**Kick-off memo: vertical take-off survey drone**

Our customer maps farmland, quarries and power lines with its own crews, who fly from rough clearings without a runway and do their own repairs. It needs an electric fixed-wing drone that takes off and lands vertically. We plan 400 a year.

**Task**
- Payload up to 1.5 kg. The usual load is the customer's 600 g mapping camera: 96 x 127 x 45 mm with a 62 mm lens, looking straight down, triggered through a 3.5 mm jack.
- With that camera: 2 hours in the air and at least 120 km.
- Power comes from the customer's own packs, two per aircraft at 44.4 V together. Each is 22.2 V, 16 Ah, 175 x 66 x 74 mm and 1.85 kg, with a QS8-S socket.

**Limits**
- Take-off mass up to 12 kg with full payload.
- Span up to 2.7 m. Packed for a van, no piece longer than 1.35 m.
- One person readies it in 10 minutes without tools.
- Standing on flat ground, no blade comes within 40 mm of the ground between arming and disarming.

**Conditions**
- Gusts and turns to 2.5 g, airspeed to 25 m/s.
- Take-off and landing in 10 m/s wind.
- Rain to IPX3.
- Wings, tail surfaces, servos and motors must be exchangeable at the field base with hand tools, without glue or soldering.

We have a general light-engineering shop with machining, sheet work, casting, laminating, welding, plastics and foam moulding, printing and electronics assembly, and the usual suppliers of stock, drives and fasteners.

# The design

**Weight and air loads**

1. **Mass.** The packs take 3.7 kg. I set 10 kg with the standard camera, so 10.9 kg with 1.5 kg aboard. Each of four lifting rotors then carries 10.9 x 9.81 / 4 = 26.7 N.

2. **Wing.** Span is 2430 mm and area 0.72 m². With a maximum lift coefficient of 1.3 it stalls near 13.7 m/s at full mass. I cruise at 19 m/s, which gives 137 km in two hours.

**Hovering and cruising want different propellers**

3. **Four fixed lift rotors and one nose propeller.** Tilting the lift rotors would save the nose drive. But a 7 inch pitch hover propeller must turn at 19 / 0.178 = 107 rev/s before it pulls at all in cruise. The nose propeller, with 13 inch pitch, needs 58. Separate drives also avoid a loaded tilt joint.

4. **20 inch lift propellers.** Ideal hover power is 196 W each, and 16 inch ones would need 25% more. With 22 inch ones on the same booms, the lift and nose discs would touch. At 20 inches they pass about 22 mm apart.

5. **Lift motors.** About 300 W of shaft power at 3,500 rpm is 0.8 N m. The 170 rpm/V outrunners give 0.9 N m steadily and 1.8 N m at peak, about twice the hover thrust.

6. **Unequal arms.** The front motors stand 355 mm beyond their folds, the rear ones 254 mm. With 254 mm at both ends, the centre of lift would lie at 52% of the chord, too far aft for stable cruise. Now it lies at 36%, and the packs sit forward to match.

**A wing that comes off with its rotors**

7. **Foam and carbon tube.** Laminated shells would be stiffer, but 800 wing panels a year means much hand lay-up. Moulded bead foam gives the shape, with 4 mm skins and 6 mm ribs, and tubes carry the bending. A 12 mm main spar sits in a 14 mm sleeve, which slides into a 16 mm cross tube.

8. **Weakest section.** At 2.5 g the lift bends the root with 119 N x 0.52 m = 62 N m. If the main cross tube takes it all, its centre sees 62,000 / 153 mm³ = 405 MPa. The sleeve inside it is loaded most just inboard of the main spar's end, 100 mm from the centre, where it still passes on 62 x 95 / 121 = 49 N m: 49,000 / 114 mm³ = 430 MPa. The rear spar and the weight of the wing reduce both. The tubes' bending strength isn't specified yet; their order must set it.

9. **Folding arms.** Fixed arms would make the packed wing over 1 m wide. Folded along the span, the motor pods stay within about 430 mm. Plug-in arms would add four connectors to forget.

10. **Fold joint.** A 4 mm pin stands at one corner and a sprung hook opposite. Twice the hover thrust on the front arm gives 53 N x 0.355 m = 19 N m through the closed faces, pin and hook. Stress in the 2 mm hook pin and the lugs must still be worked out. The fork's tooth draws the hook in under load. Fork and socket are milled 6061-T6, bonded and riveted into the tubes.

11. **Latches.** Two studs on each body rib catch in a sprung steel slide in the wing. Power and signal connectors mate in the same movement. The rear cross tube floats 0.8 mm to suit each wing.

**A nose propeller longer than its ground clearance**

12. **Parking it level.** The shaft is 88 mm above the ground and the blade 254 mm long, so an upright blade would reach 166 mm below ground. Legs over 200 mm taller would cost drag and stability. Folding blades have no airflow to fold them in the hover. So a magnet on the motor's rear end and an encoder let the controller hold the blades level. Two drive pins, 15 mm apart, fix the propeller's angle on the motor.

13. **Nose drive.** At an assumed lift-to-drag ratio of 12, cruise takes 98 / 12 = 8.2 N. That is 8.2 N x 19 m/s = 155 W of thrust power, or some 0.5 N m. The motor is rated at 0.9 N m.

**Tail and control surfaces**

14. **Tail joint.** At 25 m/s and a lift coefficient of 0.6 the tailplane gives 383 Pa x 0.113 m² x 0.6 = 26 N. Acting 193 mm behind the joint, that is 5 N m. Two nylon cups nest over 30 mm to carry it; their wall stress, with the fin's side load added, has yet to be calculated. A snap hook and an M4 thumb screw lock them.

15. **Servos.** An aileron at full throw and 25 m/s needs about 0.2 N m. The servo peaks at 0.3 N m; geared 1.4 to 1, that gives 0.42 N m. Its steady 0.1 N m gives only 0.14, so full throw at that speed must be brief. The elevator servos sit on the hinge line and drive directly.

**Power and wiring**

16. **Supply.** The packs are in series, and their anti-spark plugs are the main switch. All motors at peak and the regulator draw 4 x 32 + 40 + 1 = 169 A, against 240 A from 15C packs, but only 180 A peak through their plugs. The supplier must say how long the plugs bear it.

17. **Fuses.** Each wing has 60 A, each arm 30 A, the nose motor 40 A and the regulator 3 A. No motor fuse cuts the autopilot. Arm leads run through the hollow folds in braid.

**How the pieces are made**
- Body, wings, tail and hatches: moulded bead foam, with bays open toward the parting, or toward the root in the tailplanes, so that cores can leave.
- Root ribs, nose plate and tail cups: injection-moulded nylon, glass-filled at the wing roots and nose.
- Folds, hooks, motor mounts and their covers: milled aluminium, anodised. 1,600 of each a year doesn't justify dies.
- Frames, rims, shelves and side plates: cut ABS or plywood. Boom cheeks: cut aluminium.
- Studs: turned stainless steel.
- Distribution cover: printed nylon.
- Bought: carbon tubes, motors, controllers, propellers, servos, hinges, connectors and avionics.

**Order of assembly**
1. Fit side plates, longerons, nose drive, tail socket, tray and boards into the open halves. Join the halves.
2. Bond the main cross tube and root ribs, using spars as a jig. Clip in the rear tube.
3. Build the arms, seal the motor leads with silicone, and join the arms to the booms.
4. Bond spars and boom cheeks into the wings. Add boards, servos and ailerons, and bolt on the booms.
5. Build the fin unit and plug on the tailplanes.
6. Plug in the tail and the wings' root ribs, bond the wings to these ribs in place, then close the undersides with their covers. Fit the propellers and set the nose blades level while the packs are still unplugged, so that no motor can start under a hand. Load camera and packs and shut the hatches. Store that angle only if the nose blades still lie level; otherwise unplug the packs and set them again.

**Service.** A wing comes off with its boom, rotors and aileron. Servos lie under screwed covers or behind the tailplanes. The encoder comes off before the nose motor.

**Check against the brief**
- Payload 1.5 kg and mass under 12 kg: to be tested. The target is 10.9 kg; the first aircraft must be weighed.
- Camera and packs: met. Foam grips the 127 mm body and 62 mm lens, a lead fits the jack, and two straps hold the packs, together 132 mm wide in a 160 mm bay.
- Two hours and 120 km: to be tested. 710 Wh, less 10% reserve and 70 Wh of hover, leaves 285 W. I estimate 260 W in cruise, so the margin is thin.
- Span: met, 2430 mm against 2700.
- Longest piece: met, a wing with its spars at 1210 mm against 1350.
- No tools: met, with latches, hooks and a thumb screw. Ten minutes: to be tested.
- Blade clearance: not shown yet. Parked blades keep 55 mm, against 40, with an estimated worst parking error of 5 degrees. If the aircraft leans until a wing tip touches, about 40 mm remains, so the real error must be measured.
- 2.5 g and 25 m/s: to be tested with a static wing load, and flutter calculated before fast flight.
- 10 m/s wind: to be tested.
- IPX3: to be tested. The distribution cover has open vents above its board. It needs a rain baffle, and the board needs varnish once its leads are soldered on, with the sockets masked; the model has neither yet.
- Exchange in the field: met for wings, tail surfaces and servos, though the rudder's hinges are glued and it changes with the whole fin unit. Missed for the motors, whose leads are soldered to their controllers. For a lift motor the crew changes the whole wing; the nose motor needs a soldering iron. Before release all five motors need plugs in their phase leads that fit only one way, since two swapped phases run a motor backwards, and the lift motors a seal without glue; their mounts may have to grow for this, which would add weight. The model that follows doesn't have these plugs and seals yet.

**Other weak spots.** If the encoder fails, that landing may cost a propeller. With power off, wind can turn a nose blade down onto the ground. Both stay open: the controller needs a second means of finding level, and arming must wait until the blades are parked. Neither is drawn or specified so far. The 22 mm between lift and nose discs must be checked with flexing blades and a twisting wing, which can lower a front rotor and narrow the gap.

design.py (build123d, millimetres) builds the pieces and their assembly, and ends with product, the parts list, where each made piece names the folder of its shop programs. Its other words: bodies: what moves as one, the first standing still; joins: how the copies of a body hold; joints: a tree, each at 0 in the pose drawn; stops: copies that meet at the end of a range; loops: pins that close a linkage; springs: their two ends; order: each copy with the way it comes from, and how far; show: about six seconds of the product at work; yearly: how many are made in a year; spec: the ratings, loads, sizes and flows of such a product; drives: what moves each axis; tools: tool points with their payload; balances: it walks, flies, swims or balances; harnesses: wires and cables with their ends, holds and runs, cut to length. Part 1 of 5:

FILE: design.py
"""Fixed-wing VTOL survey drone, 2430 mm span: four lift rotors on folding arms, a tractor propeller, an inverted-T tail.

x points forward, y along the left wing, z up."""

import math
from functools import cache

from build123d import *



CUT, KEEP = Mode.SUBTRACT, Mode.INTERSECT
DRAFT = 1.0
WALL, CUFF = 2.0, 1.4  # nylon mouldings, and their rims round the foam
SEAM = 0.6  # round hatches and covers
RIM_T, PLATE_T, PLY_T, FRAME_T, BOARD_T = 1.0, 2.0, 3.0, 5.0, 1.6
PRESS = 0.01  # interference of a pressed pin, as a share of its diameter
TAPPED, SCREW_CLEAR, INSERT_HOLE = 2.0, 2.4, 3.2  # holes for M2 screws and their inserts
LINING, SKIN, FOAM_RIB = 5, 4, 6

# Fuselage: x, half width, belly, back, widest line, fullness above and below it
TAIL_JOINT_X, NOSE_X, THRUST_Z = -570, 486, 88
FUSELAGE_ROWS = [
    (TAIL_JOINT_X, 46, 61, 141, 101, 3.4, 3.4),
    (-440, 63, 51, 151, 100, 3.6, 3.5),
    (-320, 79, 39, 163, 98, 3.8, 3.7),
    (-200, 93, 27, 176, 96, 3.8, 3.9),
    (-80, 102, 19, 187, 94, 3.9, 4.0),
    (60, 106, 16, 192, 92, 4.0, 4.0),
    (200, 106, 16, 188, 90, 3.6, 4.0),
    (300, 99, 18, 176, 89, 3.2, 3.8),
    (380, 84, 24, 160, 88, 2.8, 3.3),
    (440, 63, 35, 143, 88, 2.4, 2.6),
    (NOSE_X, 39, 49, 127, THRUST_Z, 2.0, 2.0),
]
# Wing root fairing: y, how far it runs out ahead of and behind the root, how far it swells
FAIRING_ROWS = [(60, 48, 105, 6), (78, 44, 86, 6), (90, 38, 48, 5), (98, 28, 20, 4), (105, 12, 6, 2.8), (110, 1, 1, 2.2)]

# Wing, from the root's leading edge: y, leading edge, trailing edge
CHORD, THICKNESS, CAMBER, TRAILING_EDGE = 310, 0.12, 0.04, 3.0  # section
WING_X, WING_Z, INCIDENCE, HALF_SPAN = 147, 153, 4, 1215
WING = Location((WING_X, 0, WING_Z), (0, -INCIDENCE, 0))
WING_ROOT_Y = 142
WING_ROWS = [(WING_ROOT_Y, 0, -CHORD), (560, 0, -CHORD), (1040, -18, -304)]
WING_TIP_ROWS = [WING_ROWS[-1], (1085, -22, -303), (1125, -34, -302), (1160, -57, -301), (1187, -92, -300), (1205, -135, -299), (HALF_SPAN, -185, -298)]

# Tail
TAIL_END_X, TAIL_Z, TAIL_CHORD, TAIL_THICKNESS = -930, 110, 222, 0.11
TAIL_ROWS = [
    (-932, 4, 106, 114, TAIL_Z, 2.0, 2.0),
    (-927, 13, 97, 122, TAIL_Z, 2.0, 2.0),
    (-912, 21, 88, 130, TAIL_Z, 2.1, 2.1),
    (-860, 27, 81, 135, 109, 2.4, 2.4),
    (-760, 33, 73, 137, 106, 2.8, 2.8),
    (-650, 39, 65, 138, 102, 3.2, 3.2),
    FUSELAGE_ROWS[0],
]
STUB_ROWS = [(6, 15), (18, 12), (30, 8), (38, 5.5), (46, 3.7)]  # tailplane root blend: y, swell
FIN_ROWS = [(120, -590, -871), (150, -603, -870), (425, -720, -861)]  # z, leading edge, trailing edge
FIN_TIP_ROWS = [FIN_ROWS[-1], (434, -726, -861), (441, -736, -860), (445, -752, -860)]
FIN_THICKNESS, FIN_EDGE = 0.105, 6.2  # each half of the trailing edge needs 3 to fill
# Tailplane, from its root's leading edge: y, leading edge, trailing edge
TAILPLANE = Location((TAIL_END_X + TAIL_CHORD, 0, TAIL_Z))
TAILPLANE_ROWS = [(63, 0, -TAIL_CHORD), (310, -28, -209)]
TAILPLANE_TIP_ROWS = [TAILPLANE_ROWS[-1], (326, -35, -208), (340, -52, -207), (349, -76, -207), (354, -105, -206)]


def sloped(x, z, angle, down=False, back=False):
    """A plane across the aircraft through (x, z) that rises toward the nose by angle; it may face down, or count backward."""
    along, up = Vector(1, 0, 0).rotate(Axis.Y, -angle), Vector(0, 0, 1).rotate(Axis.Y, -angle)
    return Plane((x, 0, z), x_dir=-along if back else along, z_dir=-up if down else up)


def on_wing(x, z):
    """Side-view place of a point of the wing section."""
    point = (WING * Pos(x, 0, z)).position
    return point.X, point.Z


# Openings: seat, one side of the cover's outline, one side of the throat's, thickness of the rim, depth of the throat
OPENINGS = {
    "main": (
        sloped(0, 162.5, 3.6),
        [(119, 95, 48), (-50, 95, 200), (-125, 82, 200), (-327, 60, 42)],
        [(108, 83, 20), (-70, 83, 100), (-125, 72, 200), (-316, 51, 32)],
        RIM_T,
        9,
    ),
    "front": (sloped(190, 155, -6.5), [(223, 115), (0, 115)], None, RIM_T, 0),
    "belly": (sloped(-180, 44, -5.5, down=True), [(0, 57, 28), (-155, 46, 20)], [(-10, 48, 20), (-143, 38, 12)], 0, 20),
    "receiver": (sloped(-481, 136, 4.5), [(45, 39, 14), (-45, 37, 14)], [(34.5, 31.5, 8), (-34.5, 31.5, 8)], 2 * RIM_T, 18),
    "power": (sloped(155, 177, 0), [(27, 61, 9), (-27, 61, 9)], [(19, 54, 5), (-19, 54, 5)], FRAME_T, 18),
}
SEATS = {name: opening[0] for name, opening in OPENINGS.items()}
TONGUE_L, TONGUE_W = 26, 40
TONGUES = {"main": -321, "front": 217, "belly": -149}  # middle of each tongue along its seat
LATCHES = {"main": sloped(117, 191.6, -1), "front": sloped(194.5, 189, -5, back=True), "belly": sloped(-182.5, 25, -5.5, down=True)}
LATCH_L, LATCH_W, LATCH_T, LATCH_FLOOR = 42, 29, 1.5, -6.1
BOLT_W, BOLT_TRAVEL, BOLT_KNOB, BOLT_HEEL, BOLT_SPRING_Z = 4, 5.5, (-14, -10), -22, -3.8
BOLT_REACH, BOLT_NOSE_Z, LATCH_FLOOR_X = 4.6, (-10, -6), (-38, -11)
CATCH_X, CATCH_W, CATCH_Z = 0.8, 28, (-16, -1.5)
LATCH_SPRING = {"wire": 0.5, "outer": 4, "active_coils": 11, "free_length": 17, "fitted_length": 14}  # 3.5 N as fitted
# The receiver cover holds by a foam lip that its frames squeeze, which keeps magnets and steel away from the compass
LIP_W, LIP_H, LIP_GRIP, LIP_LEAD = 5, 5, 0.3, 1
COVER_SCREWS, COVER_SCREW_Z = [(u, v) for u in (-23, 23) for v in (-33, 33)], 10.7
HUMP, HUMP_W, PRINT_WALL = [(-22, 6), (25, 6), (25, 48, 8), (3, 48, 14), (-22, 18, 6)], 36, 1.6

# Inside the fuselage
FLOOR_Z, BAY_HALF, BAY_X = 38, 80, (-165, 200)
BATTERY_BAY_ROWS = [(196, 90, 40, 174, 92, 3.6, 5), (300, 86, 40, 163, 90, 3.2, 5), (360, 77, 40, 152, 88, 3, 4.6), (398, 68, 42, 143, 88, 2.8, 4)]
DECK_Z, DECK = 92, [(BAY_X[0], 74), (-315, 62)]  # raised floor of the autopilot bay
GROOVE_X, GROOVE_Z, GROOVE_DEPTH = (-152, 62), (91, 107), 10
WIRE_COVER_X, WIRE_COVER_Z = (-115, 10), (88, 110)
STRAP_PLATE_Y, STRAP_PLATE = 87, [(262, 84), (276, 84), (276, 70), (300, 70), (300, 84), (314, 84), (314, 112), (302, 112), (302, 98), (262, 98)]
WINDOW_XS, SHELF_Z = (103, 127, 151, 175), 128
TRAY_X, TRAY_HALF, TRAY_T, TRAY_R, TRAY_SLOT_R = (118, 342), 59, 3, 8, 2.5
PACK, PACK_X = (175, 66, 74), 140  # 6S 16 Ah; here they balance the aircraft between its rotors, at a third of the chord
STRAP_XS, STRAP_W, STRAP_T, STRAP_SLOT_Y = (205, 255), 20, 1, 50
CAMERA_X, CAMERA, LENS_D, CRADLE_T = -54, (96, 127, 45), 62, 20  # full-frame camera and its port
CAMERA_BODY_X, CRADLE_L, POCKET_HALF = (-38, 36), 116, 72
CRADLE_GRIP, WIRE_COVER_GRIP = 0.75, 0.3  # the foam is squeezed by this much on each side
SWITCH_AT, SWITCH_Y, SWITCH_D, SWITCH_L = (-269, 119), 84, 7, 20
DIMPLES, DIMPLE = [(-293, 73, 147), (-183, 83.5, 156)], (8, 3)  # moulded in each side, under the main hatch's edge
SKID_X, SKID_Y, SKID_W, SKID_T, SKID_TIP = (-195, 305), 68, 24, 9, (34, 13)
NOSE_PLATE_X, NOSE_PLATE, NOSE_PLATE_T, NOSE_PLATE_DEPTH, COWL_D = 460, (92, 82, 38), 3, 10, 68
NOSE_BAY_Z, CRUISE_ESC_X, CRUISE_ESC = (58, 107), 405, (50, 34, 14)
POST_D, POST_H = 5, 5
# Carbon longerons in the walls, past the hatches to the tail joint: front end, and a point on the way aft
LONGERONS, LONGERON_L = [((-174, 89, 135), (-523, 47.5, 105)), ((-174, 89, 62), (-523, 46, 84))], 352
# Hollows between the frames, out to the lining, in side view
FLOOR_BAYS = [(-124, -94), (-14, 50), (56, 118), (126, 176), (184, 226), (234, 276), (284, 330)]
WALL_BAYS = [
    [(-165, 38), (338, 38), (338, 0), (444, 0), (444, 53), (398, 53), (398, 58), (444, 58), (444, 122), (345, 122), (345, 106), (319, 106), (319, 65), (257, 65)]
    + [(257, 110), (196, 110), (196, 114), (95, 114), (95, 55), (63, 55), (63, 158), (-43, 151), (-43, 114), (14, 114), (14, 84), (-119, 84), (-119, 109), (-165, 109)],
    [(-165, 92), (-165, 144), (-315, 135), (-315, 92)],
    [(-171, 48), (-171, 88), (-315, 88), (-315, 135), (-342, 135), (-342, 200), (-428, 200), (-428, 117), (-434, 117), (-434, 0), (-348, 0), (-348, 65)],
    [(-446, 0), (-446, 116), (-526, 110), (-526, 0)],
]
# Boards: length, width, distances between the mounting holes
POWER_BOARD, WIRING_BOARD, JUNCTION_BOARD = (56, 100, 28, 92), (46, 88, 38, 80), (54, 50, 46, 0)
POWER_BOARD_X, WIRING_BOARD_X, BOARD_R = 155, -195, 2
PACK_WIRES, PACK_WIRE_HOLE = [(14, 14), (14, -14)], 5.6  # plus and minus in the distribution board
WING_OUTLET, CRUISE_OUTLET = (-18, 30), (19, -33.5)
AUTOPILOT_X, AUTOPILOT, DAMPER_T = -268, (85, 44, 13), 3
REGULATOR_AT, REGULATOR = (-142, 0, FLOOR_Z), (28, 55, 14)
RECEIVER_AT, RECEIVER = (-280, -44, DECK_Z + PLY_T), (32, 18, 8)
RADIO, GPS_D = (12, 26, 28), 52
# JST GH sockets in the bought units: place on the top face, pins
AUTOPILOT_PORTS = {"power": (34, -13, 6), "main outputs": (34, 0, 8), "lift outputs": (34, 13, 5), "satellite": (-34, 0, 10)}
AUTOPILOT_PORTS |= {"airspeed": (23, -13, 4), "telemetry": (12, -13, 6), "control": (-10, -13, 3)}
RECEIVER_PORT, RADIO_PORT = (10, 0, 3), (-2.6, 0, 4)
PACK_SOCKET = Plane((PACK[0], 0, 56), x_dir=(0, 1, 0), z_dir=(1, 0, 0)).location
PACK_PLUG, PACK_PLUG_DEPTH, PACK_PLUG_GRIP, PACK_PIN_PITCH = (26, 13, 16), 14, 0.06, 13  # QS8-S
CAMERA_JACK = Plane((CAMERA_BODY_X[0], 20, 30), x_dir=(0, 1, 0), z_dir=(-1, 0, 0)).location

# Supply
BUS_VOLTS, SERVO_VOLTS = 44.4, 5
LIFT_AMPS, CRUISE_AMPS = 16, 20  # each motor at its rated torque; its peak is twice this
REGULATOR_AMPS, SERVO_AMPS, AVIONICS_AMPS = 1, 0.5, 1
WING_AMPS = 2 * LIFT_AMPS
PACK_AMPS = 2 * WING_AMPS + CRUISE_AMPS + REGULATOR_AMPS

# Wing root joint, in the wing's frame
MAIN_SPAR, REAR_SPAR = (-67, 10), (-209, 10)
SPAR_D, SLEEVE_D, SPAR_Y, MAIN_SPAR_Y = 12, 14, 5, 100
MAIN_SPAR_L, SLEEVE_L, REAR_SPAR_L = 1000, 560, 600
CROSS_TUBES = [(MAIN_SPAR, SLEEVE_D), (REAR_SPAR, SPAR_D)]  # place and the spar that each takes
SLIP, TUBE_FLOAT, TUBE_CLIP = 0.2, 0.8, (18, 6)  # spars slide in their tubes; the rear tube is free fore and aft to suit each wing
RIB_Y, RIB_FACE_Y, RIB_SWELL = (FAIRING_ROWS[-1][0], 130), 118, FAIRING_ROWS[-1][3]
MATED = 8  # between the panels of a mated D-sub pair
WING_FACE_Y, TENON_Y = RIB_FACE_Y + MATED, 132
RIB_LUGS = [(-21, 22), (-85, 35), (-235, 24)]
SHELL_A, SHELL_E = (39.1, 33.3, 24.7), (30.8, 25, 16.3)  # D-sub shells to IEC 60807: flange, hole distance, insert
FLANGE_T, CUPS_Z = 0.8, -7
ROOT_PLUGS = [((-99, 12), SHELL_A), ((-136, 12), SHELL_E)]
STUDS, STUD_D, STUD_NECK_D, STUD_NECK, STUD_L, STUD_THREAD = [(-37, 7), (-188, 11)], 6, 3, (11.8, 14.3), 19, 7  # the neck ends beyond the foam behind the slide
STUD_TIP_D, STUD_NOSE = 2.4, 4  # a cone of 24 degrees, which pushes a latch aside
SLIDE_Y, SLIDE_T, SLIDE_TRAVEL = 130.2, 1.5, 5  # latch slide
SLIDE_PINS, SLIDE_TAB, SLIDE_SPRING = [(-48.5, 12), (-166, 13)], (-94, -86), (-27, 6)

# Inside the wing
COVER_X, COVER_Z, DUCT_Z, GLUE_LAND = (-274, -12), 3, 18, 5
JUNCTION_AT, JUNCTION_BAY, JUNCTION_ROOF = (-127, 452), (62, 66), 24
PROBE_AT, PROBE_FOOT, PROBE_PORT, PROBE_MAST, PROBE_L = (-100, -805, -9), (30, 16, 22), (-4, 4, 4), 40, 78  # airspeed probe, under the right wing
PROBE_CASE = Plane((0, PROBE_FOOT[1] / 2, PROBE_FOOT[2] / 2), x_dir=(1, 0, 0), z_dir=(0, -1, 0)).location  # its socket faces the wing tip
PROBE_DUCT, PROBE_DUCT_Y, PROBE_DUCT_W = (-83, 6), (400, 770), 8
WING_RIBS = (205, 278, 350, 608, 697, 763, 850, 935, 1020)  # of foam, between the hollows
FRAME_Z, FRAME_RIM = -4, 8
AILERON_HINGE, AILERON_Y, AILERON_RANGE = (-240, 6.8), (690, 1075), (-22, 28)
HINGE_GAP, HINGE_BEVEL, HINGE_LEAF, HINGE_W, HINGE_T, END_GAP = 1.7, 32, 13, 12, 1.2, 1
STIFFENER_D, STIFFENER_X = 4, -17.5

# Servo, 17 g class, from the top of its case on the output's axis
SERVO_X, SERVO_W, SERVO_H, SERVO_EARS, SERVO_EAR_Z, SERVO_HOLES = (-21.5, 7), 13, 27, (-26.5, 12), (-8, -6), (-24.2, 9.7)
SPLINE_D, SPLINE_TOP = 5, 6
# Pushrod linkage, from the hinge line in the horn's plane: x forward, z away from the horn
LINK_Y, LINK_ARM, LINK_SERVO, LINK_FRAME_Z = 745, 20, (90, -6, -4.3), -10.8
AILERON_HORN = LINK_ARM - 2 * LINK_SERVO[2]  # gears the servo down 1.4 to 1.7 times, with the pushrod of the rudder
HORN_ARMS = (AILERON_HORN, AILERON_HORN, LINK_ARM)
HORN_PLATE, HORN_PLATE_Z, HORN_PLATE_SLOPE = (20, 18), -5, 6  # on the rudder
SERVO_BAY_AT, SERVO_BAY = (97.5, -15), (41, 40)
HORN_TANG, BALL_D, BALL_L = (-38, -23), 4.8, 5

# Booms and folds. A fold's frame: x out along the open arm from the closing faces, y toward the wing tip
BOOM_Y, BOOM_Z, BOOM, TUBE_WALL, ARM_D = 518, 117, 25, 1, 25
FOLD_X, REACH = (162, -192), (355, 254)  # front and rear
BOOM_BOLTS, BOOM_BOLT_Z, CHEEK_T, CHEEK_X, CHEEK_TOP, CHEEK_TAB = (80, -62), 110, 2, (-220, -54), 19.3, (-76, -58)
BOOM_SPACER_D = 5  # the bolts clamp the cheeks on spacers, not on the tube
BOOM_SLOT_X, BOOM_SLOT_L, BOOM_TIE = 20, 84, 49  # the leads come in through a slot and are tied beyond its ends
CHEEK_CORNER = [(CHEEK_X[0], 15), (CHEEK_X[0] + 10, CHEEK_TOP)]  # follows the wing's upper face
FORK_L, FORK_W, FORK_H = 14, 31, 29
FORK_SLOT_Z, FORK_SLOT_DEPTH, FORK_SLOT_Y, FORK_SLOT_R = (-10.5, 11.1), 10.5, -11, 3.5
SPIGOT, SPIGOT_L, SPIGOT_R, FOLD_BORE, LEAD_IN = 22.9, 38, 2, 19, 0.5
PIVOT, PIVOT_D, PIVOT_L, PIVOT_PLAY, KNUCKLE_R, EAR_Z = (-5, 10.5), 4, 28, 0.03, 5, (7.9, 10.5)
TOOTH_X, TOOTH_H = -6, 4.2  # its edge lies outside the hook's pin, so a load draws the hook in
SOCKET_FLANGE, SOCKET_COLLAR, RIVETS_FROM_SHOULDER, RIVET_HOLE = 6, 18, (8, 20), 3.1
HOOK_PIN, HOOK_PIN_D, HOOK_LUG_W, HOOK_LUG_Y, HOOK_SWING = (3, -19), 2, 10, -21.8, 15
HOOK_X, HOOK_Y, HOOK_W, HOOK_NOSE_Y, HOOK_RAMP = (-12, 27), (-25.7, -22.7), 24, -17.7, 3.5
HOOK_NOSE_X, HOOK_WINDOW, HOOK_STOP = TOOTH_X - 0.1, (-3, 8.5), (24, -18.7)
HOOK_CHEEK_X, HOOK_CHEEK_Y, HOOK_HEEL_X = (0.3, SOCKET_FLANGE), -16.6, 2.6
HOOK_SPRING_X, HOOK_SPRING_Y, SPRING_SEAT_D = 13, (-23.5, -11.5), 5.5
HOOK_SPRING = {"wire": 0.6, "outer": 5, "active_coils": 7, "free_length": 15, "fitted_length": 12}

# Lift motor mount, from the motor's axis on the arm's
CUP_D, CUP_H, CUP_WALL, CUP_DECK, NECK_W, NECK_BLEND = 64, 30, 2, 3, 28, 10
COLLAR_X, COLLAR_BLEND, ARM_END_X, CLAMP_SLIT, CLAMP_SLIT_L, WIRE_BORE = (-82, -44), 8, -46, 1.2, 30, 20
ARM_SEAT_D, KEY_X, KEY_D, KEY_L = 25.05, -49, 2, 4  # a pin in the collar enters a notch in the arm and sets the motor upright
CLAMP_XS, CLAMP_Y, CLAMP_TIP, CLAMP_LUG, CLAMP_LUG_H = (-76, -62), 17, 20.5, 7, 10
LID_SCREWS, LID_T, LID_RIB = [(28.5, 0), (-17.5, 22.5), (-17.5, -22.5)], 1.5, 2
LID_GROOVES, LID_GROOVE_W = (-8, 0, 8), 4.4
PHASE_SLOT_Y, PHASE_SLOT, SHAFT_HOLE = 21, (12, 7, 3.2), 11.5  # the slot is filled with neutral-cure silicone round the leads, against rain
LIFT_ESC_X, LIFT_ESC = -1, (46, 25, 13)
# Outrunner, 50 x 15 stator
MOTOR_D, MOTOR_H, MOTOR_FOOT, MOTOR_BOLTS, STATOR_D = 57, 34, 4, 25, 50
MOTOR_WASHER = (9, 3.2, 0.8)  # ISO 7093 M3: spreads each nose motor screw's pull over the nylon plate
MOTOR_BEARING_ZS, COIL_Z, COIL_H, CRUISE_STUD, SHAFT_END = (0, MOTOR_H - 9), 6.5, 23, 29, 0.3
PROP_BOLTS, LIFT_HUB, CRUISE_HUB, PROP_WASHER_T = 12, (44, 7), (36, 16), 2
# Blades: radius, chord, thickness as a share of the chord, angle
LIFT_BLADE = [(14, 26, 0.2, 0), (36, 28, 0.16, 10), (62, 41, 0.1, 19), (95, 48, 0.08, 16.5), (140, 44, 0.07, 11.5), (190, 35, 0.07, 8.5), (232, 24, 0.07, 7), (254, 12, 0.08, 6.5)]
CRUISE_BLADE = [(10, 20, 0.45, 25), (34, 24, 0.3, 38), (62, 37, 0.16, 40), (100, 43, 0.11, 28), (145, 39, 0.1, 20), (195, 28, 0.09, 15), (235, 17, 0.09, 12.5), (254, 7, 0.1, 12)]

# Propeller parking: by an encoder behind the nose motor, the controller holds the blades level for take-off and landing
PROP_PINS, PROP_PIN, PROP_PIN_HOLE = 15, (3, 5), (3.2, 6)  # two drive pins clock the propeller on its motor
MAGNET_D, MAGNET_T, MAGNET_SEAT_D = 6, 2.5, 6.05
HOLDER_AF, HOLDER_H, HOLDER_NECK, HOLDER_CHAMFER = 8, 5.5, (5.5, 1), 0.4  # the holder keeps the magnet off the steel shaft
HOLDER_THREAD, HOLDER_RELIEF, SHAFT_TAP_L = (3, 5), (2.3, 1.1), 7  # M3, into the shaft's rear end
ENCODER, ENCODER_HOLES, ENCODER_HOLE_D, ENCODER_GAP = 23, 16, 3.2, 1.5
ENCODER_CHIP, ENCODER_SOCKET, ENCODER_PORT = (4.9, 3.9, 1.5), (5.5, 7, 4), (0, 0, 3)  # SOP-8 and JST GH
ENCODER_BOSS_D, ENCODER_PILOT, ENCODER_POST_D, ENCODER_ROOT_R, ENCODER_PEG = 6.2, 2.4, 4.4, 0.8, (2.9, 1.5)  # on the nose plate
ENCODER_Z = SHAFT_END - HOLDER_H - ENCODER_GAP - ENCODER_CHIP[2]
ENCODER_SCREWS, ENCODER_PEGS = ([(u, way * u) for u in (-ENCODER_HOLES / 2, ENCODER_HOLES / 2)] for way in (-1, 1))

# Tail joint, from the floor of the fuselage's cup: z aft, y up
TAIL_SOCKET_L, TAIL_GLUE_L, TAIL_PLAY = 38, 20, 0.15  # the nesting cups carry the tail's bending load
TAIL_JOINT = Plane((TAIL_JOINT_X + TAIL_SOCKET_L, 0, 101), x_dir=(0, -1, 0), z_dir=(-1, 0, 0))
TAIL_PLATE, TAIL_PEGS, PEG_D = (80, 68, 26), [(u, v) for u in (-22, 22) for v in (-15, 15)], 4
SNAP_W, SNAP_T, SNAP_BARB, SNAP_V, SNAP_CATCH_Z, SNAP_TIP_Z, SNAP_LIFT = 10, 2, 1.5, -22, -10, -22, 3.8
TAIL_PAD_W, TAIL_GRIP, PEG_LEAD = 12, 0.04, 0.8  # four pads on the inner cup wedge in the outer one
LOCK_Z, LOCK_D, LOCK_L, LOCK_COLLAR, LOCK_NUT = 24, 4, 8, 8, (7, 3.2)  # a thumb screw from below pins and clamps the cups
STUB_Y, TAIL_FACE_Y, TAILPLANE_FACE_Y, TAILPLANE_Y = STUB_ROWS[-1][0], 54, 54.4, TAILPLANE_ROWS[0][0]
TAIL_PIN_X, TAIL_STUD_X, TAIL_TUBE_X, TAIL_TUBE_D, TAIL_TUBE_Y = -40, -93, -115, 8, (6, 266)
TAIL_RIB_SWELL, TAIL_STUD_NECK, TAIL_STUD_L = 2.4, (2.2, 6.7), 11.5
# Tailplane's press button, from its stud
BUTTON_W, BUTTON_T, BUTTON_Y, BUTTON_Z, BUTTON_TRAVEL = 11, 4, 56.6, (-5, 22), 2
BUTTON_EYE, BUTTON_ARM_X, BUTTON_ARM_Z, BUTTON_SPRING_X, BUTTON_BOX_X = (-1.8, 5.6), 14, (7, 9.3), 12.1, (-10.5, 15.5)
BUTTON_PLATE_Y, BUTTON_SCREWS, SCREW_SINK = BUTTON_Y + BUTTON_T + 0.2, [(x, z) for x in (-7.8, 7.8) for z in (-6, 2.6)], 0.4
RIB_VENTS = [(-141, z) for z in (-5, 5)]  # let the air out as the rib is glued on
# Cores in the tailplane: x and half height at its root, then at TAIL_CORE_Y
TAIL_CORE_Y = 296
TAIL_CORES = [([(-14, 3.3), (-35, 6.5), (-58, 7.8), (-73, 7.8)], [(-42, 3.3), (-58, 5.4), (-68, 6), (-73, 6.2)]), ([(-123, 6.1), (-150, 4.2)], [(-123, 5.2), (-150, 3.4)])]
ELEVATOR_HINGE_X, ELEVATOR_Y, ELEVATOR_SERVO_Y, TAIL_RANGE = -169, (TAILPLANE_Y, 305), 44, (-25, 25)
DRIVE_ARM, DRIVE_ARM_W, DRIVE_PLAY, DRIVE_FLARE = 16, 5, 0.04, (1, 1.3)
RUDDER_HINGE_X, RUDDER_Z, RUDDER_LINK_Z = -812, (157, 397), 235

# Hinge lines: x forward, y along the line
AILERON_LINE = Pos(AILERON_HINGE[0], 0, AILERON_HINGE[1])
ELEVATOR_LINE = Pos(ELEVATOR_HINGE_X, 0, 0)
RUDDER_LINE = Location(Plane.XZ.shift_origin((RUDDER_HINGE_X, 0, 0)))
AILERON_HINGES, ELEVATOR_HINGES, RUDDER_HINGES = (715, 827, 939, 1051), (85, 151, 217, 283), (187, 277, 367)


# ---------------------------------------------------------------- features and outlines


def block(x, y, z, mode=Mode.ADD):
    """Adds a box to the open part."""
    add(box(x, y, z), mode=mode)


def rod(start, way, d, length, mode=Mode.ADD, draft=0.0):
    """Adds a cylinder to the open part; with draft it narrows away from its start."""
    plane = Plane(start, z_dir=way)
    tip = d / 2 - length * math.tan(math.radians(draft))
    add(Solid.make_cone(d / 2, tip, length, plane) if draft else Solid.make_cylinder(d / 2, length, plane), mode=mode)


def panel(u, v, radius=0.0, mode=Mode.ADD):
    """Adds the rectangle between two values of each coordinate to the open sketch."""
    size = abs(u[1] - u[0]), abs(v[1] - v[0])
    with Locations((sum(u) / 2, sum(v) / 2)):
        if radius:
            RectangleRounded(*size, radius, mode=mode)
        else:
            Rectangle(*size, mode=mode)


def outline(*corners):
    """A face through corners (u, v) or (u, v, radius)."""
    points = [c[:2] for c in corners]
    turning = sum(a[0] * b[1] - a[1] * b[0] for a, b in zip(points, points[1:] + points[:1]))
    with BuildSketch() as sketch:
        Polygon(*(points if turning > 0 else points[::-1]), align=None)
        for u, v, radius in (c for c in corners if len(c) == 3):
            fillet(sketch.vertices().sort_by_distance((u, v, 0))[0], radius)
    return sketch.face()


def twin(*corners):
    """The outline whose one side has these corners, and whose other side mirrors them."""
    return outline(*corners, *((u, -v, *r) for u, v, *r in reversed(corners)))


def both(half):
    return -half, half


def about(middle, size):
    return middle - size / 2, middle + size / 2


def at_x(x):
    """Sketch plane (y, z); it extrudes forward."""
    return Plane.YZ.offset(x)


def at_y(y):
    """Sketch plane (x, z); it extrudes toward -y."""
    return Plane.XZ.offset(-y)


def at_z(z):
    return Plane.XY.offset(z)


def slab(plane, u, v, depth, radius=0.0, mode=Mode.ADD, draft=0.0):
    """Adds a rounded rectangle, extruded from a plane, to the open part."""
    with BuildSketch(plane) as sketch:
        panel(u, v, radius)
    extrude(sketch.sketch, amount=depth, taper=draft, mode=mode)


def raised(plane, face, depth, mode=Mode.ADD, draft=0.0):
    """Adds a face, laid on a plane and extruded from it, to the open part."""
    extrude(plane * face, amount=depth, dir=plane.z_dir, taper=draft, mode=mode)


def prism(plane, face, depth):
    """A face, laid on a plane and extruded from it."""
    return Solid.extrude(plane * face, plane.z_dir * depth)


def box(x, y, z):
    """The box between two values of each of x, y and z."""
    low, high = zip(*map(sorted, (x, y, z)))
    return Solid.make_box(*(b - a for a, b in zip(low, high)), Plane(low))


def mirrored(left):
    """The right-hand piece to a left-hand one."""
    with BuildPart() as part:
        add(left.mirror(Plane.XZ))
    return part.part


def evened(rows, count):
    """Rows at even steps, on curves that pass through the given ones and never overshoot them."""
    steps = [math.hypot(b[0] - a[0], b[1] - a[1]) ** 0.6 for a, b in zip(rows, rows[1:])]
    rates = [[(v - u) / h for u, v in zip(a, b)] for a, b, h in zip(rows, rows[1:], steps)]
    slopes = [rates[0], *([2 * p * q / (p + q) if p * q > 0 else 0 for p, q in zip(a, b)] for a, b in zip(rates, rates[1:])), rates[-1]]
    for i in range(count):
        s, k = i * sum(steps) / (count - 1), 0
        while k < len(steps) - 1 and s > steps[k]:
            s, k = s - steps[k], k + 1
        t, h = s / steps[k], steps[k]
        yield [
            (1 + 2 * t) * (1 - t) ** 2 * a + t * (1 - t) ** 2 * h * p + t * t * (3 - 2 * t) * b + t * t * (t - 1) * h * q
            for a, b, p, q in zip(rows[k], rows[k + 1], slopes[k], slopes[k + 1])
        ]


def hull(rows, count=18):
    """A smooth body along x through superelliptic sections."""
    sections = []
    for x, half, low, high, mid, above, below in evened(rows, count):
        points = []
        for k in range(32):
            c, s = -math.cos(k * math.pi / 16), math.sin(k * math.pi / 16)
            power, rise = (above, high - mid) if s > 0 else (below, mid - low)
            reach = (abs(c) ** power + abs(s) ** power) ** (-1 / power)
            points.append(Vector(x, half * reach * c, mid + rise * reach * s))
        sections.append(Wire([Edge.make_spline(points, periodic=True, parameters=list(range(33)))]))
    return Solid.make_loft(sections)


def lining(rows, wall):
    """The inside of a hull whose wall is this thick."""
    return hull([(x, half - wall, low + wall, high - wall, *rest) for x, half, low, high, *rest in rows])


def aerofoil(plane, nose, tail, thickness, camber=0.0, swell=0.0, upto=1.0, edge=TRAILING_EDGE):
    """A four-digit section on a plane, swollen all round by swell and cut off at the share upto of its chord."""
    chord = nose - tail

    def point(t):
        s = t * t
        half = 5 * thickness * chord * (0.2969 * abs(t) - 0.126 * s - 0.3516 * s**2 + 0.2843 * s**3 - 0.1036 * s**4) + edge * s / 2
        line = camber * chord * (1 - ((s - 0.4) / (0.4 if s < 0.4 else 0.6)) ** 2)
        return Vector(nose - chord * s, line + math.copysign(half, t))

    spots = [math.sqrt(upto) * k / 12 for k in range(-12, 13)]
    points = [point(t) + (point(t + 1e-4) - point(t - 1e-4)).normalized().cross(Vector(0, 0, swell)) for t in spots]
    points = [plane.from_local_coords(p) for p in points]
    return Wire([Edge.make_spline(points, parameters=list(range(25))), Edge.make_line(points[-1], points[0])])


def root_section(y, swell=0.0, upto=1.0):
    return aerofoil(at_y(y), 0, -CHORD, THICKNESS, CAMBER, swell, upto)


def tail_section(y, swell=0.0, upto=1.0):
    return aerofoil(at_y(y), 0, -TAIL_CHORD, TAIL_THICKNESS, 0, swell, upto)


def ruled(*sections):
    return Solid.make_loft(list(sections), ruled=True)


def flying_surface(plane, rows, tip_rows, thickness, camber=0.0, edge=TRAILING_EDGE):
    """Straight panels through rows, closed by a rounded tip."""
    with BuildPart() as part:
        for some, straight in ((rows, True), (tip_rows, False)):
            add(Solid.make_loft([aerofoil(plane(at), nose, tail, thickness, camber, edge=edge) for at, nose, tail in some], straight))
    return part.part


# ---------------------------------------------------------------- the skin


@cache
def fuselage_skin():
    sections = []
    for y, ahead, behind, swell in FAIRING_ROWS:
        share = CHORD / (CHORD + ahead + behind)
        sections.append(aerofoil(at_y(y), ahead, -CHORD - behind, THICKNESS * share, CAMBER * share, swell))
    fairing = WING * Solid.make_loft(sections)
    with BuildPart() as part:
        add(hull(FUSELAGE_ROWS))
        add([fairing, fairing.mirror(Plane.XZ)])
    return part.part


@cache
def wing_skin():
    return flying_surface(at_y, WING_ROWS, WING_TIP_ROWS, THICKNESS, CAMBER)


@cache
def fin_skin():
    return flying_surface(at_z, FIN_ROWS, FIN_TIP_ROWS, FIN_THICKNESS, edge=FIN_EDGE)


@cache
def tailplane_skin():
    return flying_surface(at_y, TAILPLANE_ROWS, TAILPLANE_TIP_ROWS, TAIL_THICKNESS)


@cache
def tail_skin():
    sections = []
    for y, swell in STUB_ROWS:
        run_out = swell - STUB_ROWS[-1][1]
        sections.append(aerofoil(at_y(y), 2.5 * run_out, 0.6 * run_out - TAIL_CHORD, TAIL_THICKNESS, 0, swell))
    stub = TAILPLANE * Solid.make_loft(sections)
    with BuildPart() as part:
        add(hull(TAIL_ROWS))
        add([stub, stub.mirror(Plane.XZ)])
        add(fin_skin())
    return part.part


# ---------------------------------------------------------------- fuselage


def cover_plan(name, gap=0.0):
    """The outline of a hatch or cover, smaller all round by gap."""
    corners = OPENINGS[name][1]
    ends = {0: -gap, len(corners) - 1: gap}
    return twin(*((u + ends.get(k, 0), v - gap, *r) for k, (u, v, *r) in enumerate(corners)))


def throat_plan(name):
    return twin(*OPENINGS[name][2])


def tongue_place(name):
    return SEATS[name].location * Pos(TONGUES[name], 0, OPENINGS[name][3])


def front_plate_plan():
    x, z = on_wing(*MAIN_SPAR)
    return outline((x - 11, 60, 2), (x + 11, 60, 2), (x + 11, 119, 3), (190, 119, 3), (190, 160, 3), (x + 11, 160), (x + 11, z + 11, 8), (x - 11, z + 11, 8))


def rear_plate_plan():
    x, z = on_wing(*REAR_SPAR)
    return outline((-160, 113, 2), (x + 11, 113, 2), (x + 11, z + 10, 8), (x - 11, z + 10, 8), (x - 11, 143, 2), (-160, 143, 2))


@cache
def fuselage_outside():
    """The left half, solid, with all that is formed from outside."""
    with BuildPart() as part:
        add(fuselage_skin())
        split(bisect_by=Plane.XZ, keep=Keep.BOTTOM)
        add(WING * ruled(root_section(RIB_Y[0], -0.1, 0.9), root_section(RIB_FACE_Y - WALL, -0.2, 0.9)))  # tenon in the root rib
        for z, grow in ((SKID_T, 0), (44, 9)):  # skid rail
            with BuildSketch(at_z(z)):
                with Locations((sum(SKID_X) / 2, SKID_Y - grow / 2)):
                    SlotOverall(SKID_X[1] - SKID_X[0] + 5 * grow, SKID_W + grow)
        loft(ruled=True)
        add(WING * box((-155, -78), (99, RIB_FACE_Y), (4, 19)), mode=CUT)  # behind the connectors
        for x, z in (on_wing(*stud) for stud in STUDS):
            rod((x, RIB_FACE_Y, z), (0, -1, 0), 10, 10, CUT, DRAFT)
        for x, y, z in DIMPLES:
            slab(at_y(y), about(x, DIMPLE[0]), about(z, DIMPLE[1]), -10, 1.4, CUT)
    return part.part


@cache
def fuselage_lining():
    return lining(FUSELAGE_ROWS, LINING)


def hollows(faces):
    """What lies inside the lining and, in side view, inside these faces."""
    with BuildPart() as part:
        with BuildSketch(Plane.XZ):
            add(faces)
        extrude(amount=RIB_FACE_Y, both=True)
        add(fuselage_lining(), mode=KEEP)
    return part.part


def longeron_place(front, aim):
    """z runs aft along the longeron, y toward the centre plane."""
    way = Vector(aim) - Vector(front)
    return Plane(front, x_dir=way.cross(Vector(0, 1, 0)), z_dir=way)


@cache
def fuselage_rooms():
    """The bays, seats, grooves and slots, all open toward the centre plane."""
    with BuildPart() as part:
        # payload and autopilot bays, under the main hatch's ledge
        raised(at_x(BAY_X[0]), outline((-BAY_HALF, FLOOR_Z, 20), (BAY_HALF, FLOOR_Z, 20), (BAY_HALF, 180), (-BAY_HALF, 180)), BAY_X[1] - BAY_X[0])
        raised(at_z(DECK_Z), twin(*DECK), 80)
        split(bisect_by=SEATS["main"].offset(-7), keep=Keep.BOTTOM)
        rod((CAMERA_X, 0, 0), (0, 0, 1), LENS_D + 6, FLOOR_Z + 1)
        # battery bay, controller bay and cowl
        add(hull(BATTERY_BAY_ROWS, 6))
        block((370, NOSE_PLATE_X - 1), both(COWL_D / 2), NOSE_BAY_Z)
        slab(at_x(NOSE_PLATE_X), about(0, NOSE_PLATE[0]), about(THRUST_Z, NOSE_PLATE[1]), -NOSE_PLATE_DEPTH, NOSE_PLATE[2])
        rod((NOSE_PLATE_X, 0, THRUST_Z), (1, 0, 0), COWL_D, 40)
        # openings
        for name, (seat, _, throat, _, depth) in OPENINGS.items():
            raised(seat, cover_plan(name), 50)
            if throat:
                raised(seat, throat_plan(name), -depth)
        add(SEATS["receiver"] * box((22, 58), both(8), (-34, -7)))  # receiver's lead
        for name, latch in LATCHES.items():
            add(tongue_place(name) * box(about(0, TONGUE_L + 2), about(0, TONGUE_W + 1), (-RIM_T, PLATE_T + 0.1)))
            add(latch * box((-3, CATCH_X + PLATE_T), about(0, CATCH_W), (CATCH_Z[0], 3)))
            add(latch * box((0, 7), both(4), (BOLT_NOSE_Z[0] - 1, BOLT_NOSE_Z[1] + 0.5)))
        # wall recesses, wire groove, tube holes and the way to the root connectors
        for plan, y in ((front_plate_plan(), BAY_HALF), (rear_plate_plan(), BAY_HALF), (outline(*STRAP_PLATE), STRAP_PLATE_Y)):
            raised(at_y(y + PLATE_T), plan, 2 * (y + PLATE_T))
        slab(at_y(BAY_HALF + GROOVE_DEPTH), GROOVE_X, GROOVE_Z, 2 * (BAY_HALF + GROOVE_DEPTH), 5)
        block(WIRE_COVER_X, both(BAY_HALF + RIM_T), WIRE_COVER_Z)
        for (x, z), d in [*((on_wing(*spar), d + 2 * TUBE_WALL + 0.1) for spar, d in CROSS_TUBES), (SWITCH_AT, SWITCH_D + 0.1)]:
            rod((x, -RIB_FACE_Y, z), (0, 1, 0), d, 2 * RIB_FACE_Y)
        add(WING * box((-152, -82), both(102), (-1, 14)))
        # hollows between the frames
        add(hollows([*(outline(*corners) for corners in WALL_BAYS), *(outline((a, 0), (b, 0), (b, FLOOR_Z), (a, FLOOR_Z)) for a, b in FLOOR_BAYS)]))
        # tail boom: wire hole in its frame, beds of the longerons, the socket's seat, holes for a finger on the hook and for the thumb screw
        slab(at_x(-430), both(40), (79, 111), -20)
        for longeron in LONGERONS:
            raised(longeron_place(*longeron), oblong(about(0, STIFFENER_D + 0.2), (-STIFFENER_D / 2, 20), STIFFENER_D / 2), LONGERON_L)
        slab(TAIL_JOINT, both(30), (-27, 9), -10, 14)
        add(TAIL_JOINT * tail_taper((-WALL, TAIL_SOCKET_L + 1), 0))
        rod((TAIL_JOINT.origin.X - SNAP_TIP_Z - 1, 0, 50), (0, 0, 1), 20, 30)
        rod((TAIL_JOINT.origin.X - LOCK_Z, 0, 50), (0, 0, 1), LOCK_COLLAR + 1, 30)
    return part.part


@cache
def fuselage_half():
    with BuildPart() as part:
        add(fuselage_outside())
        add(fuselage_rooms(), mode=CUT)
    return part.part


def nail_notch():
    """Bares the left edge of the receiver cover"""
    return SEATS["receiver"] * prism(at_y(60), oblong(both(8), (2 * RIM_T, 20), 3), 24)


def make_fuselage_left():
    with BuildPart() as part:
        add(fuselage_half())
        add(nail_notch(), mode=CUT)
    return part.part


def make_fuselage_right():
    return mirrored(fuselage_half())


@cache
def cover_blank(name):
    """What an opening takes out of the skin, above its rim."""
    with BuildPart() as part:
        add(fuselage_skin())
        raised(SEATS[name].offset(OPENINGS[name][3]), cover_plan(name, SEAM), 50, KEEP)
    return part.part


@cache
def hatch_outside(name):
    """A solid hatch with the pocket for its latch."""
    with BuildPart() as part:
        add(cover_blank(name))
        with Locations(LATCHES[name]):
            block((-LATCH_L, 5), about(0, LATCH_W), (-LATCH_T, 5), CUT)
            block((LATCH_FLOOR_X[0], 5), both(4), (LATCH_FLOOR - RIM_T, 0), CUT)
            block((-12.5, 5), both(2.4), (BOLT_NOSE_Z[0] - 0.2, 0), CUT)
            block((0, 5), about(0, LATCH_W), (CATCH_Z[0] - 0.5, 0), CUT)
    return part.part


def hatch_rooms(name):
    """The hollow of a hatch and the recess for its tongue."""
    recess = tongue_place(name) * box(about(0, TONGUE_L), about(0, TONGUE_W), (-2, PLATE_T))
    if name == "main":
        ledge = prism(SEATS[name], twin((100, 83, 8), (-76, 83, 8), (-130, 66, 20), (-300, 46, 20)), RIM_T + 3)
        return [recess, ledge, fuselage_lining() & prism(SEATS[name], twin((70, 80, 8), (-76, 80, 8), (-130, 63, 20), (-297, 43, 18)), 40)]
    if name == "front":
        dome = fuselage_lining() & prism(SEATS[name], twin((196, 110), (46, 110)), 40)
        over_pack_leads = prism(SEATS[name], twin((14, 60), (-1, 60)), 12)
        return [recess, dome, prism(SEATS[name], twin((50, 66), (12, 70, 8)), 16), over_pack_leads]
    return [recess, fuselage_lining() & prism(SEATS[name], twin((-48, 45, 8), (-132, 38, 8)), 30)]


def hatch(name):
    with BuildPart() as part:
        add(hatch_outside(name))
        for room in hatch_rooms(name):
            add(room, mode=CUT)
    return part.part


def make_main_hatch():
    return hatch("main")


def make_front_hatch():
    return hatch("front")


def make_belly_hatch():
    return hatch("belly")

def lip_plan(inset=0.0):
    """The outline of the receiver cover's lip, smaller all round by inset."""
    u, v, radius = (size + LIP_GRIP - inset for size in OPENINGS["receiver"][2][0])
    return oblong(both(u), both(v), radius)


def receiver_outside():
    """The solid receiver cover with its lip, which is chamfered to find the frame."""
    seat = SEATS["receiver"].offset(2 * RIM_T)
    with BuildPart() as part:
        raised(seat, lip_plan(), -LIP_H)
        chamfer(part.faces().sort_by(Axis(seat.origin, seat.z_dir))[0].edges(), LIP_LEAD)
        add(cover_blank("receiver"))
    return part.part


def receiver_hollows():
    return [prism(SEATS["receiver"].offset(-LIP_H), lip_plan(LIP_W), LIP_H + 4)]


def make_receiver_cover():
    with BuildPart() as part:
        add(receiver_outside())
        add(receiver_hollows(), mode=CUT)
    return part.part


def make_power_cover():
    """The vented cover of the distribution bay, with the radio's housing."""
    seat = SEATS["power"].location
    inner = [(u - math.copysign(PRINT_WALL, u - 10), z - PRINT_WALL, *(r - PRINT_WALL for r in radius)) for u, z, *radius in HUMP]
    with BuildPart() as housing:
        raised(at_y(HUMP_W / 2), outline(*HUMP), HUMP_W)
        fillet(housing.edges().filter_by(Plane.XZ).filter_by_position(Axis.Z, 7, 52), 3)
    with BuildPart() as part:
        add(cover_blank("power"))
        add(seat * housing.part)
        add((Pos(0, 0, -2) * hull(FUSELAGE_ROWS)) & prism(SEATS["power"], throat_plan("power"), 30), mode=CUT)
        with Locations(seat):
            add(prism(at_y(HUMP_W / 2 - PRINT_WALL), outline(*inner), HUMP_W - 2 * PRINT_WALL), mode=CUT)
            with Locations((3, 0, 12)), GridLocations(6, 82, 4, 2):
                Box(2.6, 21, 20, mode=CUT)
            for u, v in COVER_SCREWS:
                rod((u, v, 0), (0, 0, 1), SCREW_CLEAR, 20, CUT)
                rod((u, v, COVER_SCREW_Z), (0, 0, 1), 4.6, 10, CUT)
    return part.part


def rim(name, thickness, holes=(), d=TAPPED):
    with BuildPart() as part:
        with BuildSketch():
            add(cover_plan(name, 0.3))
            add(throat_plan(name), mode=CUT)
            for hole in holes:
                with Locations(hole):
                    Circle(d / 2, mode=CUT)
        extrude(amount=thickness)
    return part.part


def make_main_rim():
    return rim("main", RIM_T)


def make_receiver_frame():
    return rim("receiver", RIM_T)


def make_power_frame():
    return rim("power", FRAME_T, COVER_SCREWS)


def make_front_rim():
    edge, width = [(1, 98), (110, 91), (220, 58)], 8
    with BuildPart() as part:
        with BuildSketch():
            with BuildLine():
                outer = ThreePointArc(*edge)
                inner = ThreePointArc(*((u, v - width) for u, v in edge))
                Line(outer @ 0, inner @ 0)
                Line(outer @ 1, inner @ 1)
            make_face()
        extrude(amount=RIM_T, dir=(0, 0, 1))
    return part.part


def plate(plan, thickness, windows=(), holes=()):
    """A flat piece: windows are (u, v, length, width, radius), holes (u, v, diameter)."""
    with BuildPart() as part:
        with BuildSketch():
            add(plan)
            for u, v, length, width, radius in windows:
                panel(about(u, length), about(v, width), radius, CUT)
            for u, v, d in holes:
                with Locations((u, v)):
                    Circle(d / 2, mode=CUT)
        extrude(amount=thickness)
    return part.part


def oblong(u, v, radius):
    return outline((u[0], v[0], radius), (u[1], v[0], radius), (u[1], v[1], radius), (u[0], v[1], radius))


def board_holes(board):
    return sorted({(u, v) for u in both(board[2] / 2) for v in both(board[3] / 2)})


def make_front_side_plate():
    x, z = on_wing(*MAIN_SPAR)
    windows = [*((u, SHELF_Z + 12, 17, 24, 1) for u in WINDOW_XS), *((x, v, 11, 20, 3) for v in (77, 104, 131))]
    return plate(front_plate_plan(), PLATE_T, windows, [(x, z, SLEEVE_D + 2 * TUBE_WALL + 0.2)])


def make_rear_side_plate():
    windows = [(u, 128, 17, 17, 3) for u in (-145, -120, -95, -70)]
    d = SPAR_D + 2 * TUBE_WALL
    return plate(rear_plate_plan(), PLATE_T, [*windows, (*on_wing(*REAR_SPAR), d + 0.2 + TUBE_FLOAT, d + 0.2, d / 2)])


def make_nose_side_plate():
    return plate(outline(*STRAP_PLATE), PLATE_T, [(308, 103, 5, 9, 1), (288, 79, 12, 6, 1)], [(270, 91, 7)])


def make_wire_cover():
    return plate(oblong(*((low - WIRE_COVER_GRIP, high + WIRE_COVER_GRIP) for low, high in (WIRE_COVER_X, WIRE_COVER_Z)), 2), RIM_T)


def make_tongue():
    return plate(oblong(about(0, TONGUE_L), about(0, TONGUE_W), 5), PLATE_T)


def make_catch():
    return plate(oblong(about(0, CATCH_W), CATCH_Z, 1.5), PLATE_T, [(0, sum(BOLT_NOSE_Z) / 2 - 0.2, BOLT_W + 2, 4.8, 0.5)])


def make_shelf():
    """Carries the distribution board; its tabs lie on the sills of the side plates' windows."""
    first, last = WINDOW_XS[1], WINDOW_XS[-1]
    tabs = [(x + dx, BAY_HALF + dy) for x in (first, last) for dx, dy in ((-7, -0.2), (-7, 1.8), (7, 1.8), (7, -0.2))]
    windows = [(WINDOW_XS[2], v, 22, 14, 2) for v in both(66)]
    holes = [(POWER_BOARD_X + u, v, INSERT_HOLE) for u, v in board_holes(POWER_BOARD)]
    return plate(twin(*tabs[1:], (last + 11, BAY_HALF - 0.2, 2)), PLY_T, windows, holes)


def tray_slots():
    """(x, y, length, width) of the strap slots and the lightening slots."""
    pitch = STRAP_XS[1] - STRAP_XS[0]
    straps = [(x, y, STRAP_W + 6, 6) for x in range(STRAP_XS[0] - pitch, TRAY_X[1], pitch) for y in both(STRAP_SLOT_Y)]
    return straps + [(x, y, 9, 34) for x in range(TRAY_X[0] + 22, TRAY_X[1] - 20, 20) for y in both(22)]


def make_battery_tray():
    return plate(oblong(TRAY_X, both(TRAY_HALF), TRAY_R), TRAY_T, [(*slot, TRAY_SLOT_R) for slot in tray_slots()])


def make_autopilot_plate():
    (front, front_half), (rear, rear_half) = DECK
    holes = [(WIRING_BOARD_X + u, v, INSERT_HOLE) for u, v in board_holes(WIRING_BOARD)]
    return plate(twin((front - 1, front_half - 1, 5), (rear + 1, rear_half - 1, 5)), PLY_T, [(WIRING_BOARD_X, 0, 26, 60, 5), (-262, 43, 64, 20, 5)], holes)


def make_camera_cradle():
    return plate(oblong(about(0, CRADLE_L), both(TRAY_HALF), 6), CRADLE_T, holes=[(0, 0, LENS_D - 2 * CRADLE_GRIP)])


def make_camera_pocket():
    """The cradle's upper layer grips the camera's body and keeps it square to the flight line; lens and viewfinder pass its open front."""
    end, gap, side = CRADLE_L / 2, LENS_D / 2 + 1, CAMERA[1] / 2 - CRADLE_GRIP
    rear, front = CAMERA_BODY_X[0] + CRADLE_GRIP, CAMERA_BODY_X[1] - CRADLE_GRIP
    return plate(twin((-end, POCKET_HALF, 6), (end, POCKET_HALF, 6), (end, gap, 3), (front, gap, 3), (front, side, 7), (rear, side, 7)), CRADLE_T)


def make_damping_pad():
    return plate(oblong(about(0, AUTOPILOT[0] - 5), about(0, AUTOPILOT[1] - 4), 3), DAMPER_T)


def make_skid():
    end, (run, tip) = (SKID_X[1] - SKID_X[0]) / 2, SKID_TIP
    with BuildPart() as part:
        with BuildSketch():
            add(twin((-end, tip / 2, 7), (run - end, SKID_W / 2, 150), (end - run, SKID_W / 2, 150), (end, tip / 2, 7)))
        extrude(amount=-SKID_T, taper=20)
        fillet(part.edges().group_by(Axis.Z)[0], 3)
    return part.part


def make_latch_housing():
    spring_seat = BOLT_HEEL - LATCH_SPRING["fitted_length"]
    inner, outer = BOLT_W / 2 + 0.2, BOLT_W / 2 + 1.5
    with BuildPart() as part:
        slab(at_z(-LATCH_T), (-LATCH_L, 0), about(0, LATCH_W), LATCH_T, 1, draft=DRAFT)
        channel = twin((spring_seat, inner), (-0.5, inner), (-0.5, outer), (spring_seat - 1.3, outer))
        raised(at_z(-LATCH_T), channel, LATCH_FLOOR + LATCH_T, draft=DRAFT)
        block((BOLT_KNOB[0] - BOLT_TRAVEL, BOLT_KNOB[1]), both(inner), (-LATCH_T, 0), CUT)  # the slot's ends stop the bolt
    return part.part


def make_latch_floor():
    """Closes the housing's channel, so that the bolt doesn't bear on foam."""
    return plate(oblong(LATCH_FLOOR_X, both(3.8), 0.5), RIM_T)


def make_latch_bolt():
    top, low, (rear, front), (nose_low, nose_top) = -LATCH_T - 0.2, LATCH_FLOOR + 0.2, BOLT_KNOB, BOLT_NOSE_Z
    knob = [(rear, top), (rear, 8, 1.5), (front, 8, 1.5), (front, top)]
    nose = [(-1, top), (-1, nose_top), (BOLT_REACH, nose_top), (BOLT_REACH, nose_top - 0.8), (BOLT_REACH - 3.5, nose_low), (-5, nose_low), (-5, low)]
    with BuildPart() as part:
        raised(at_y(BOLT_W / 2), outline((BOLT_HEEL, low), (BOLT_HEEL, top), *knob, *nose), BOLT_W)
    return part.part


def tube(d, bore, length):
    with BuildPart() as part:
        with BuildSketch():
            Circle(d / 2)
            Circle(bore / 2, mode=CUT)
        extrude(amount=length)
    return part.part


def coil(spring):
    return tube(spring["outer"], spring["outer"] - 2 * spring["wire"], spring["fitted_length"])


def make_latch_spring():
    return coil(LATCH_SPRING)


def upstand(plane, size, depth, inset=0.0):
    """Adds a drafted wall round a rounded rectangle (width, height, radius) to the open part."""
    width, height, radius = size
    with BuildPart() as wall:
        for step, mode, draft in ((inset, Mode.ADD, DRAFT), (inset + WALL, CUT, -DRAFT)):
            slab(plane, both(width / 2 - step), both(height / 2 - step), depth, radius - step, mode, draft)
    add(wall.part)


def make_nose_plate():
    width, height, radius = NOSE_PLATE
    with BuildPart() as part:
        with BuildSketch():
            RectangleRounded(height, width, radius)
            with BuildSketch(mode=CUT) as openings:
                Circle(32)
                Circle(16, mode=CUT)
                Rectangle(13, 70, mode=CUT)
                Rectangle(70, 13, mode=CUT)
                fillet(openings.vertices(), 3)
            Circle(SHAFT_HOLE / 2, mode=CUT)
            with PolarLocations(MOTOR_BOLTS / 2, 4):
                Circle(1.7, mode=CUT)
        extrude(amount=-NOSE_PLATE_T)
        upstand(at_z(-NOSE_PLATE_T), (height, width, radius), NOSE_PLATE_T - NOSE_PLATE_DEPTH)
        for places, d in ((ENCODER_SCREWS, ENCODER_BOSS_D), (ENCODER_PEGS, ENCODER_POST_D)):
            for u, v in places:
                rod((u, v, -NOSE_PLATE_T), (0, 0, -1), d, -ENCODER_Z - NOSE_PLATE_T, draft=DRAFT)
                fillet(part.edges().filter_by(GeomType.CIRCLE).sort_by_distance((u, v, -NOSE_PLATE_T))[0], ENCODER_ROOT_R)
        for u, v in ENCODER_SCREWS:
            rod((u, v, ENCODER_Z), (0, 0, 1), ENCODER_PILOT, -ENCODER_Z, CUT, 0.6)
        for u, v in ENCODER_PEGS:  # these centre the encoder on the shaft
            rod((u, v, ENCODER_Z), (0, 0, -1), *ENCODER_PEG, draft=DRAFT)
            chamfer(part.edges().filter_by(GeomType.CIRCLE).sort_by_distance((u, v, ENCODER_Z - ENCODER_PEG[1]))[0], LEAD_IN)
    return part.part
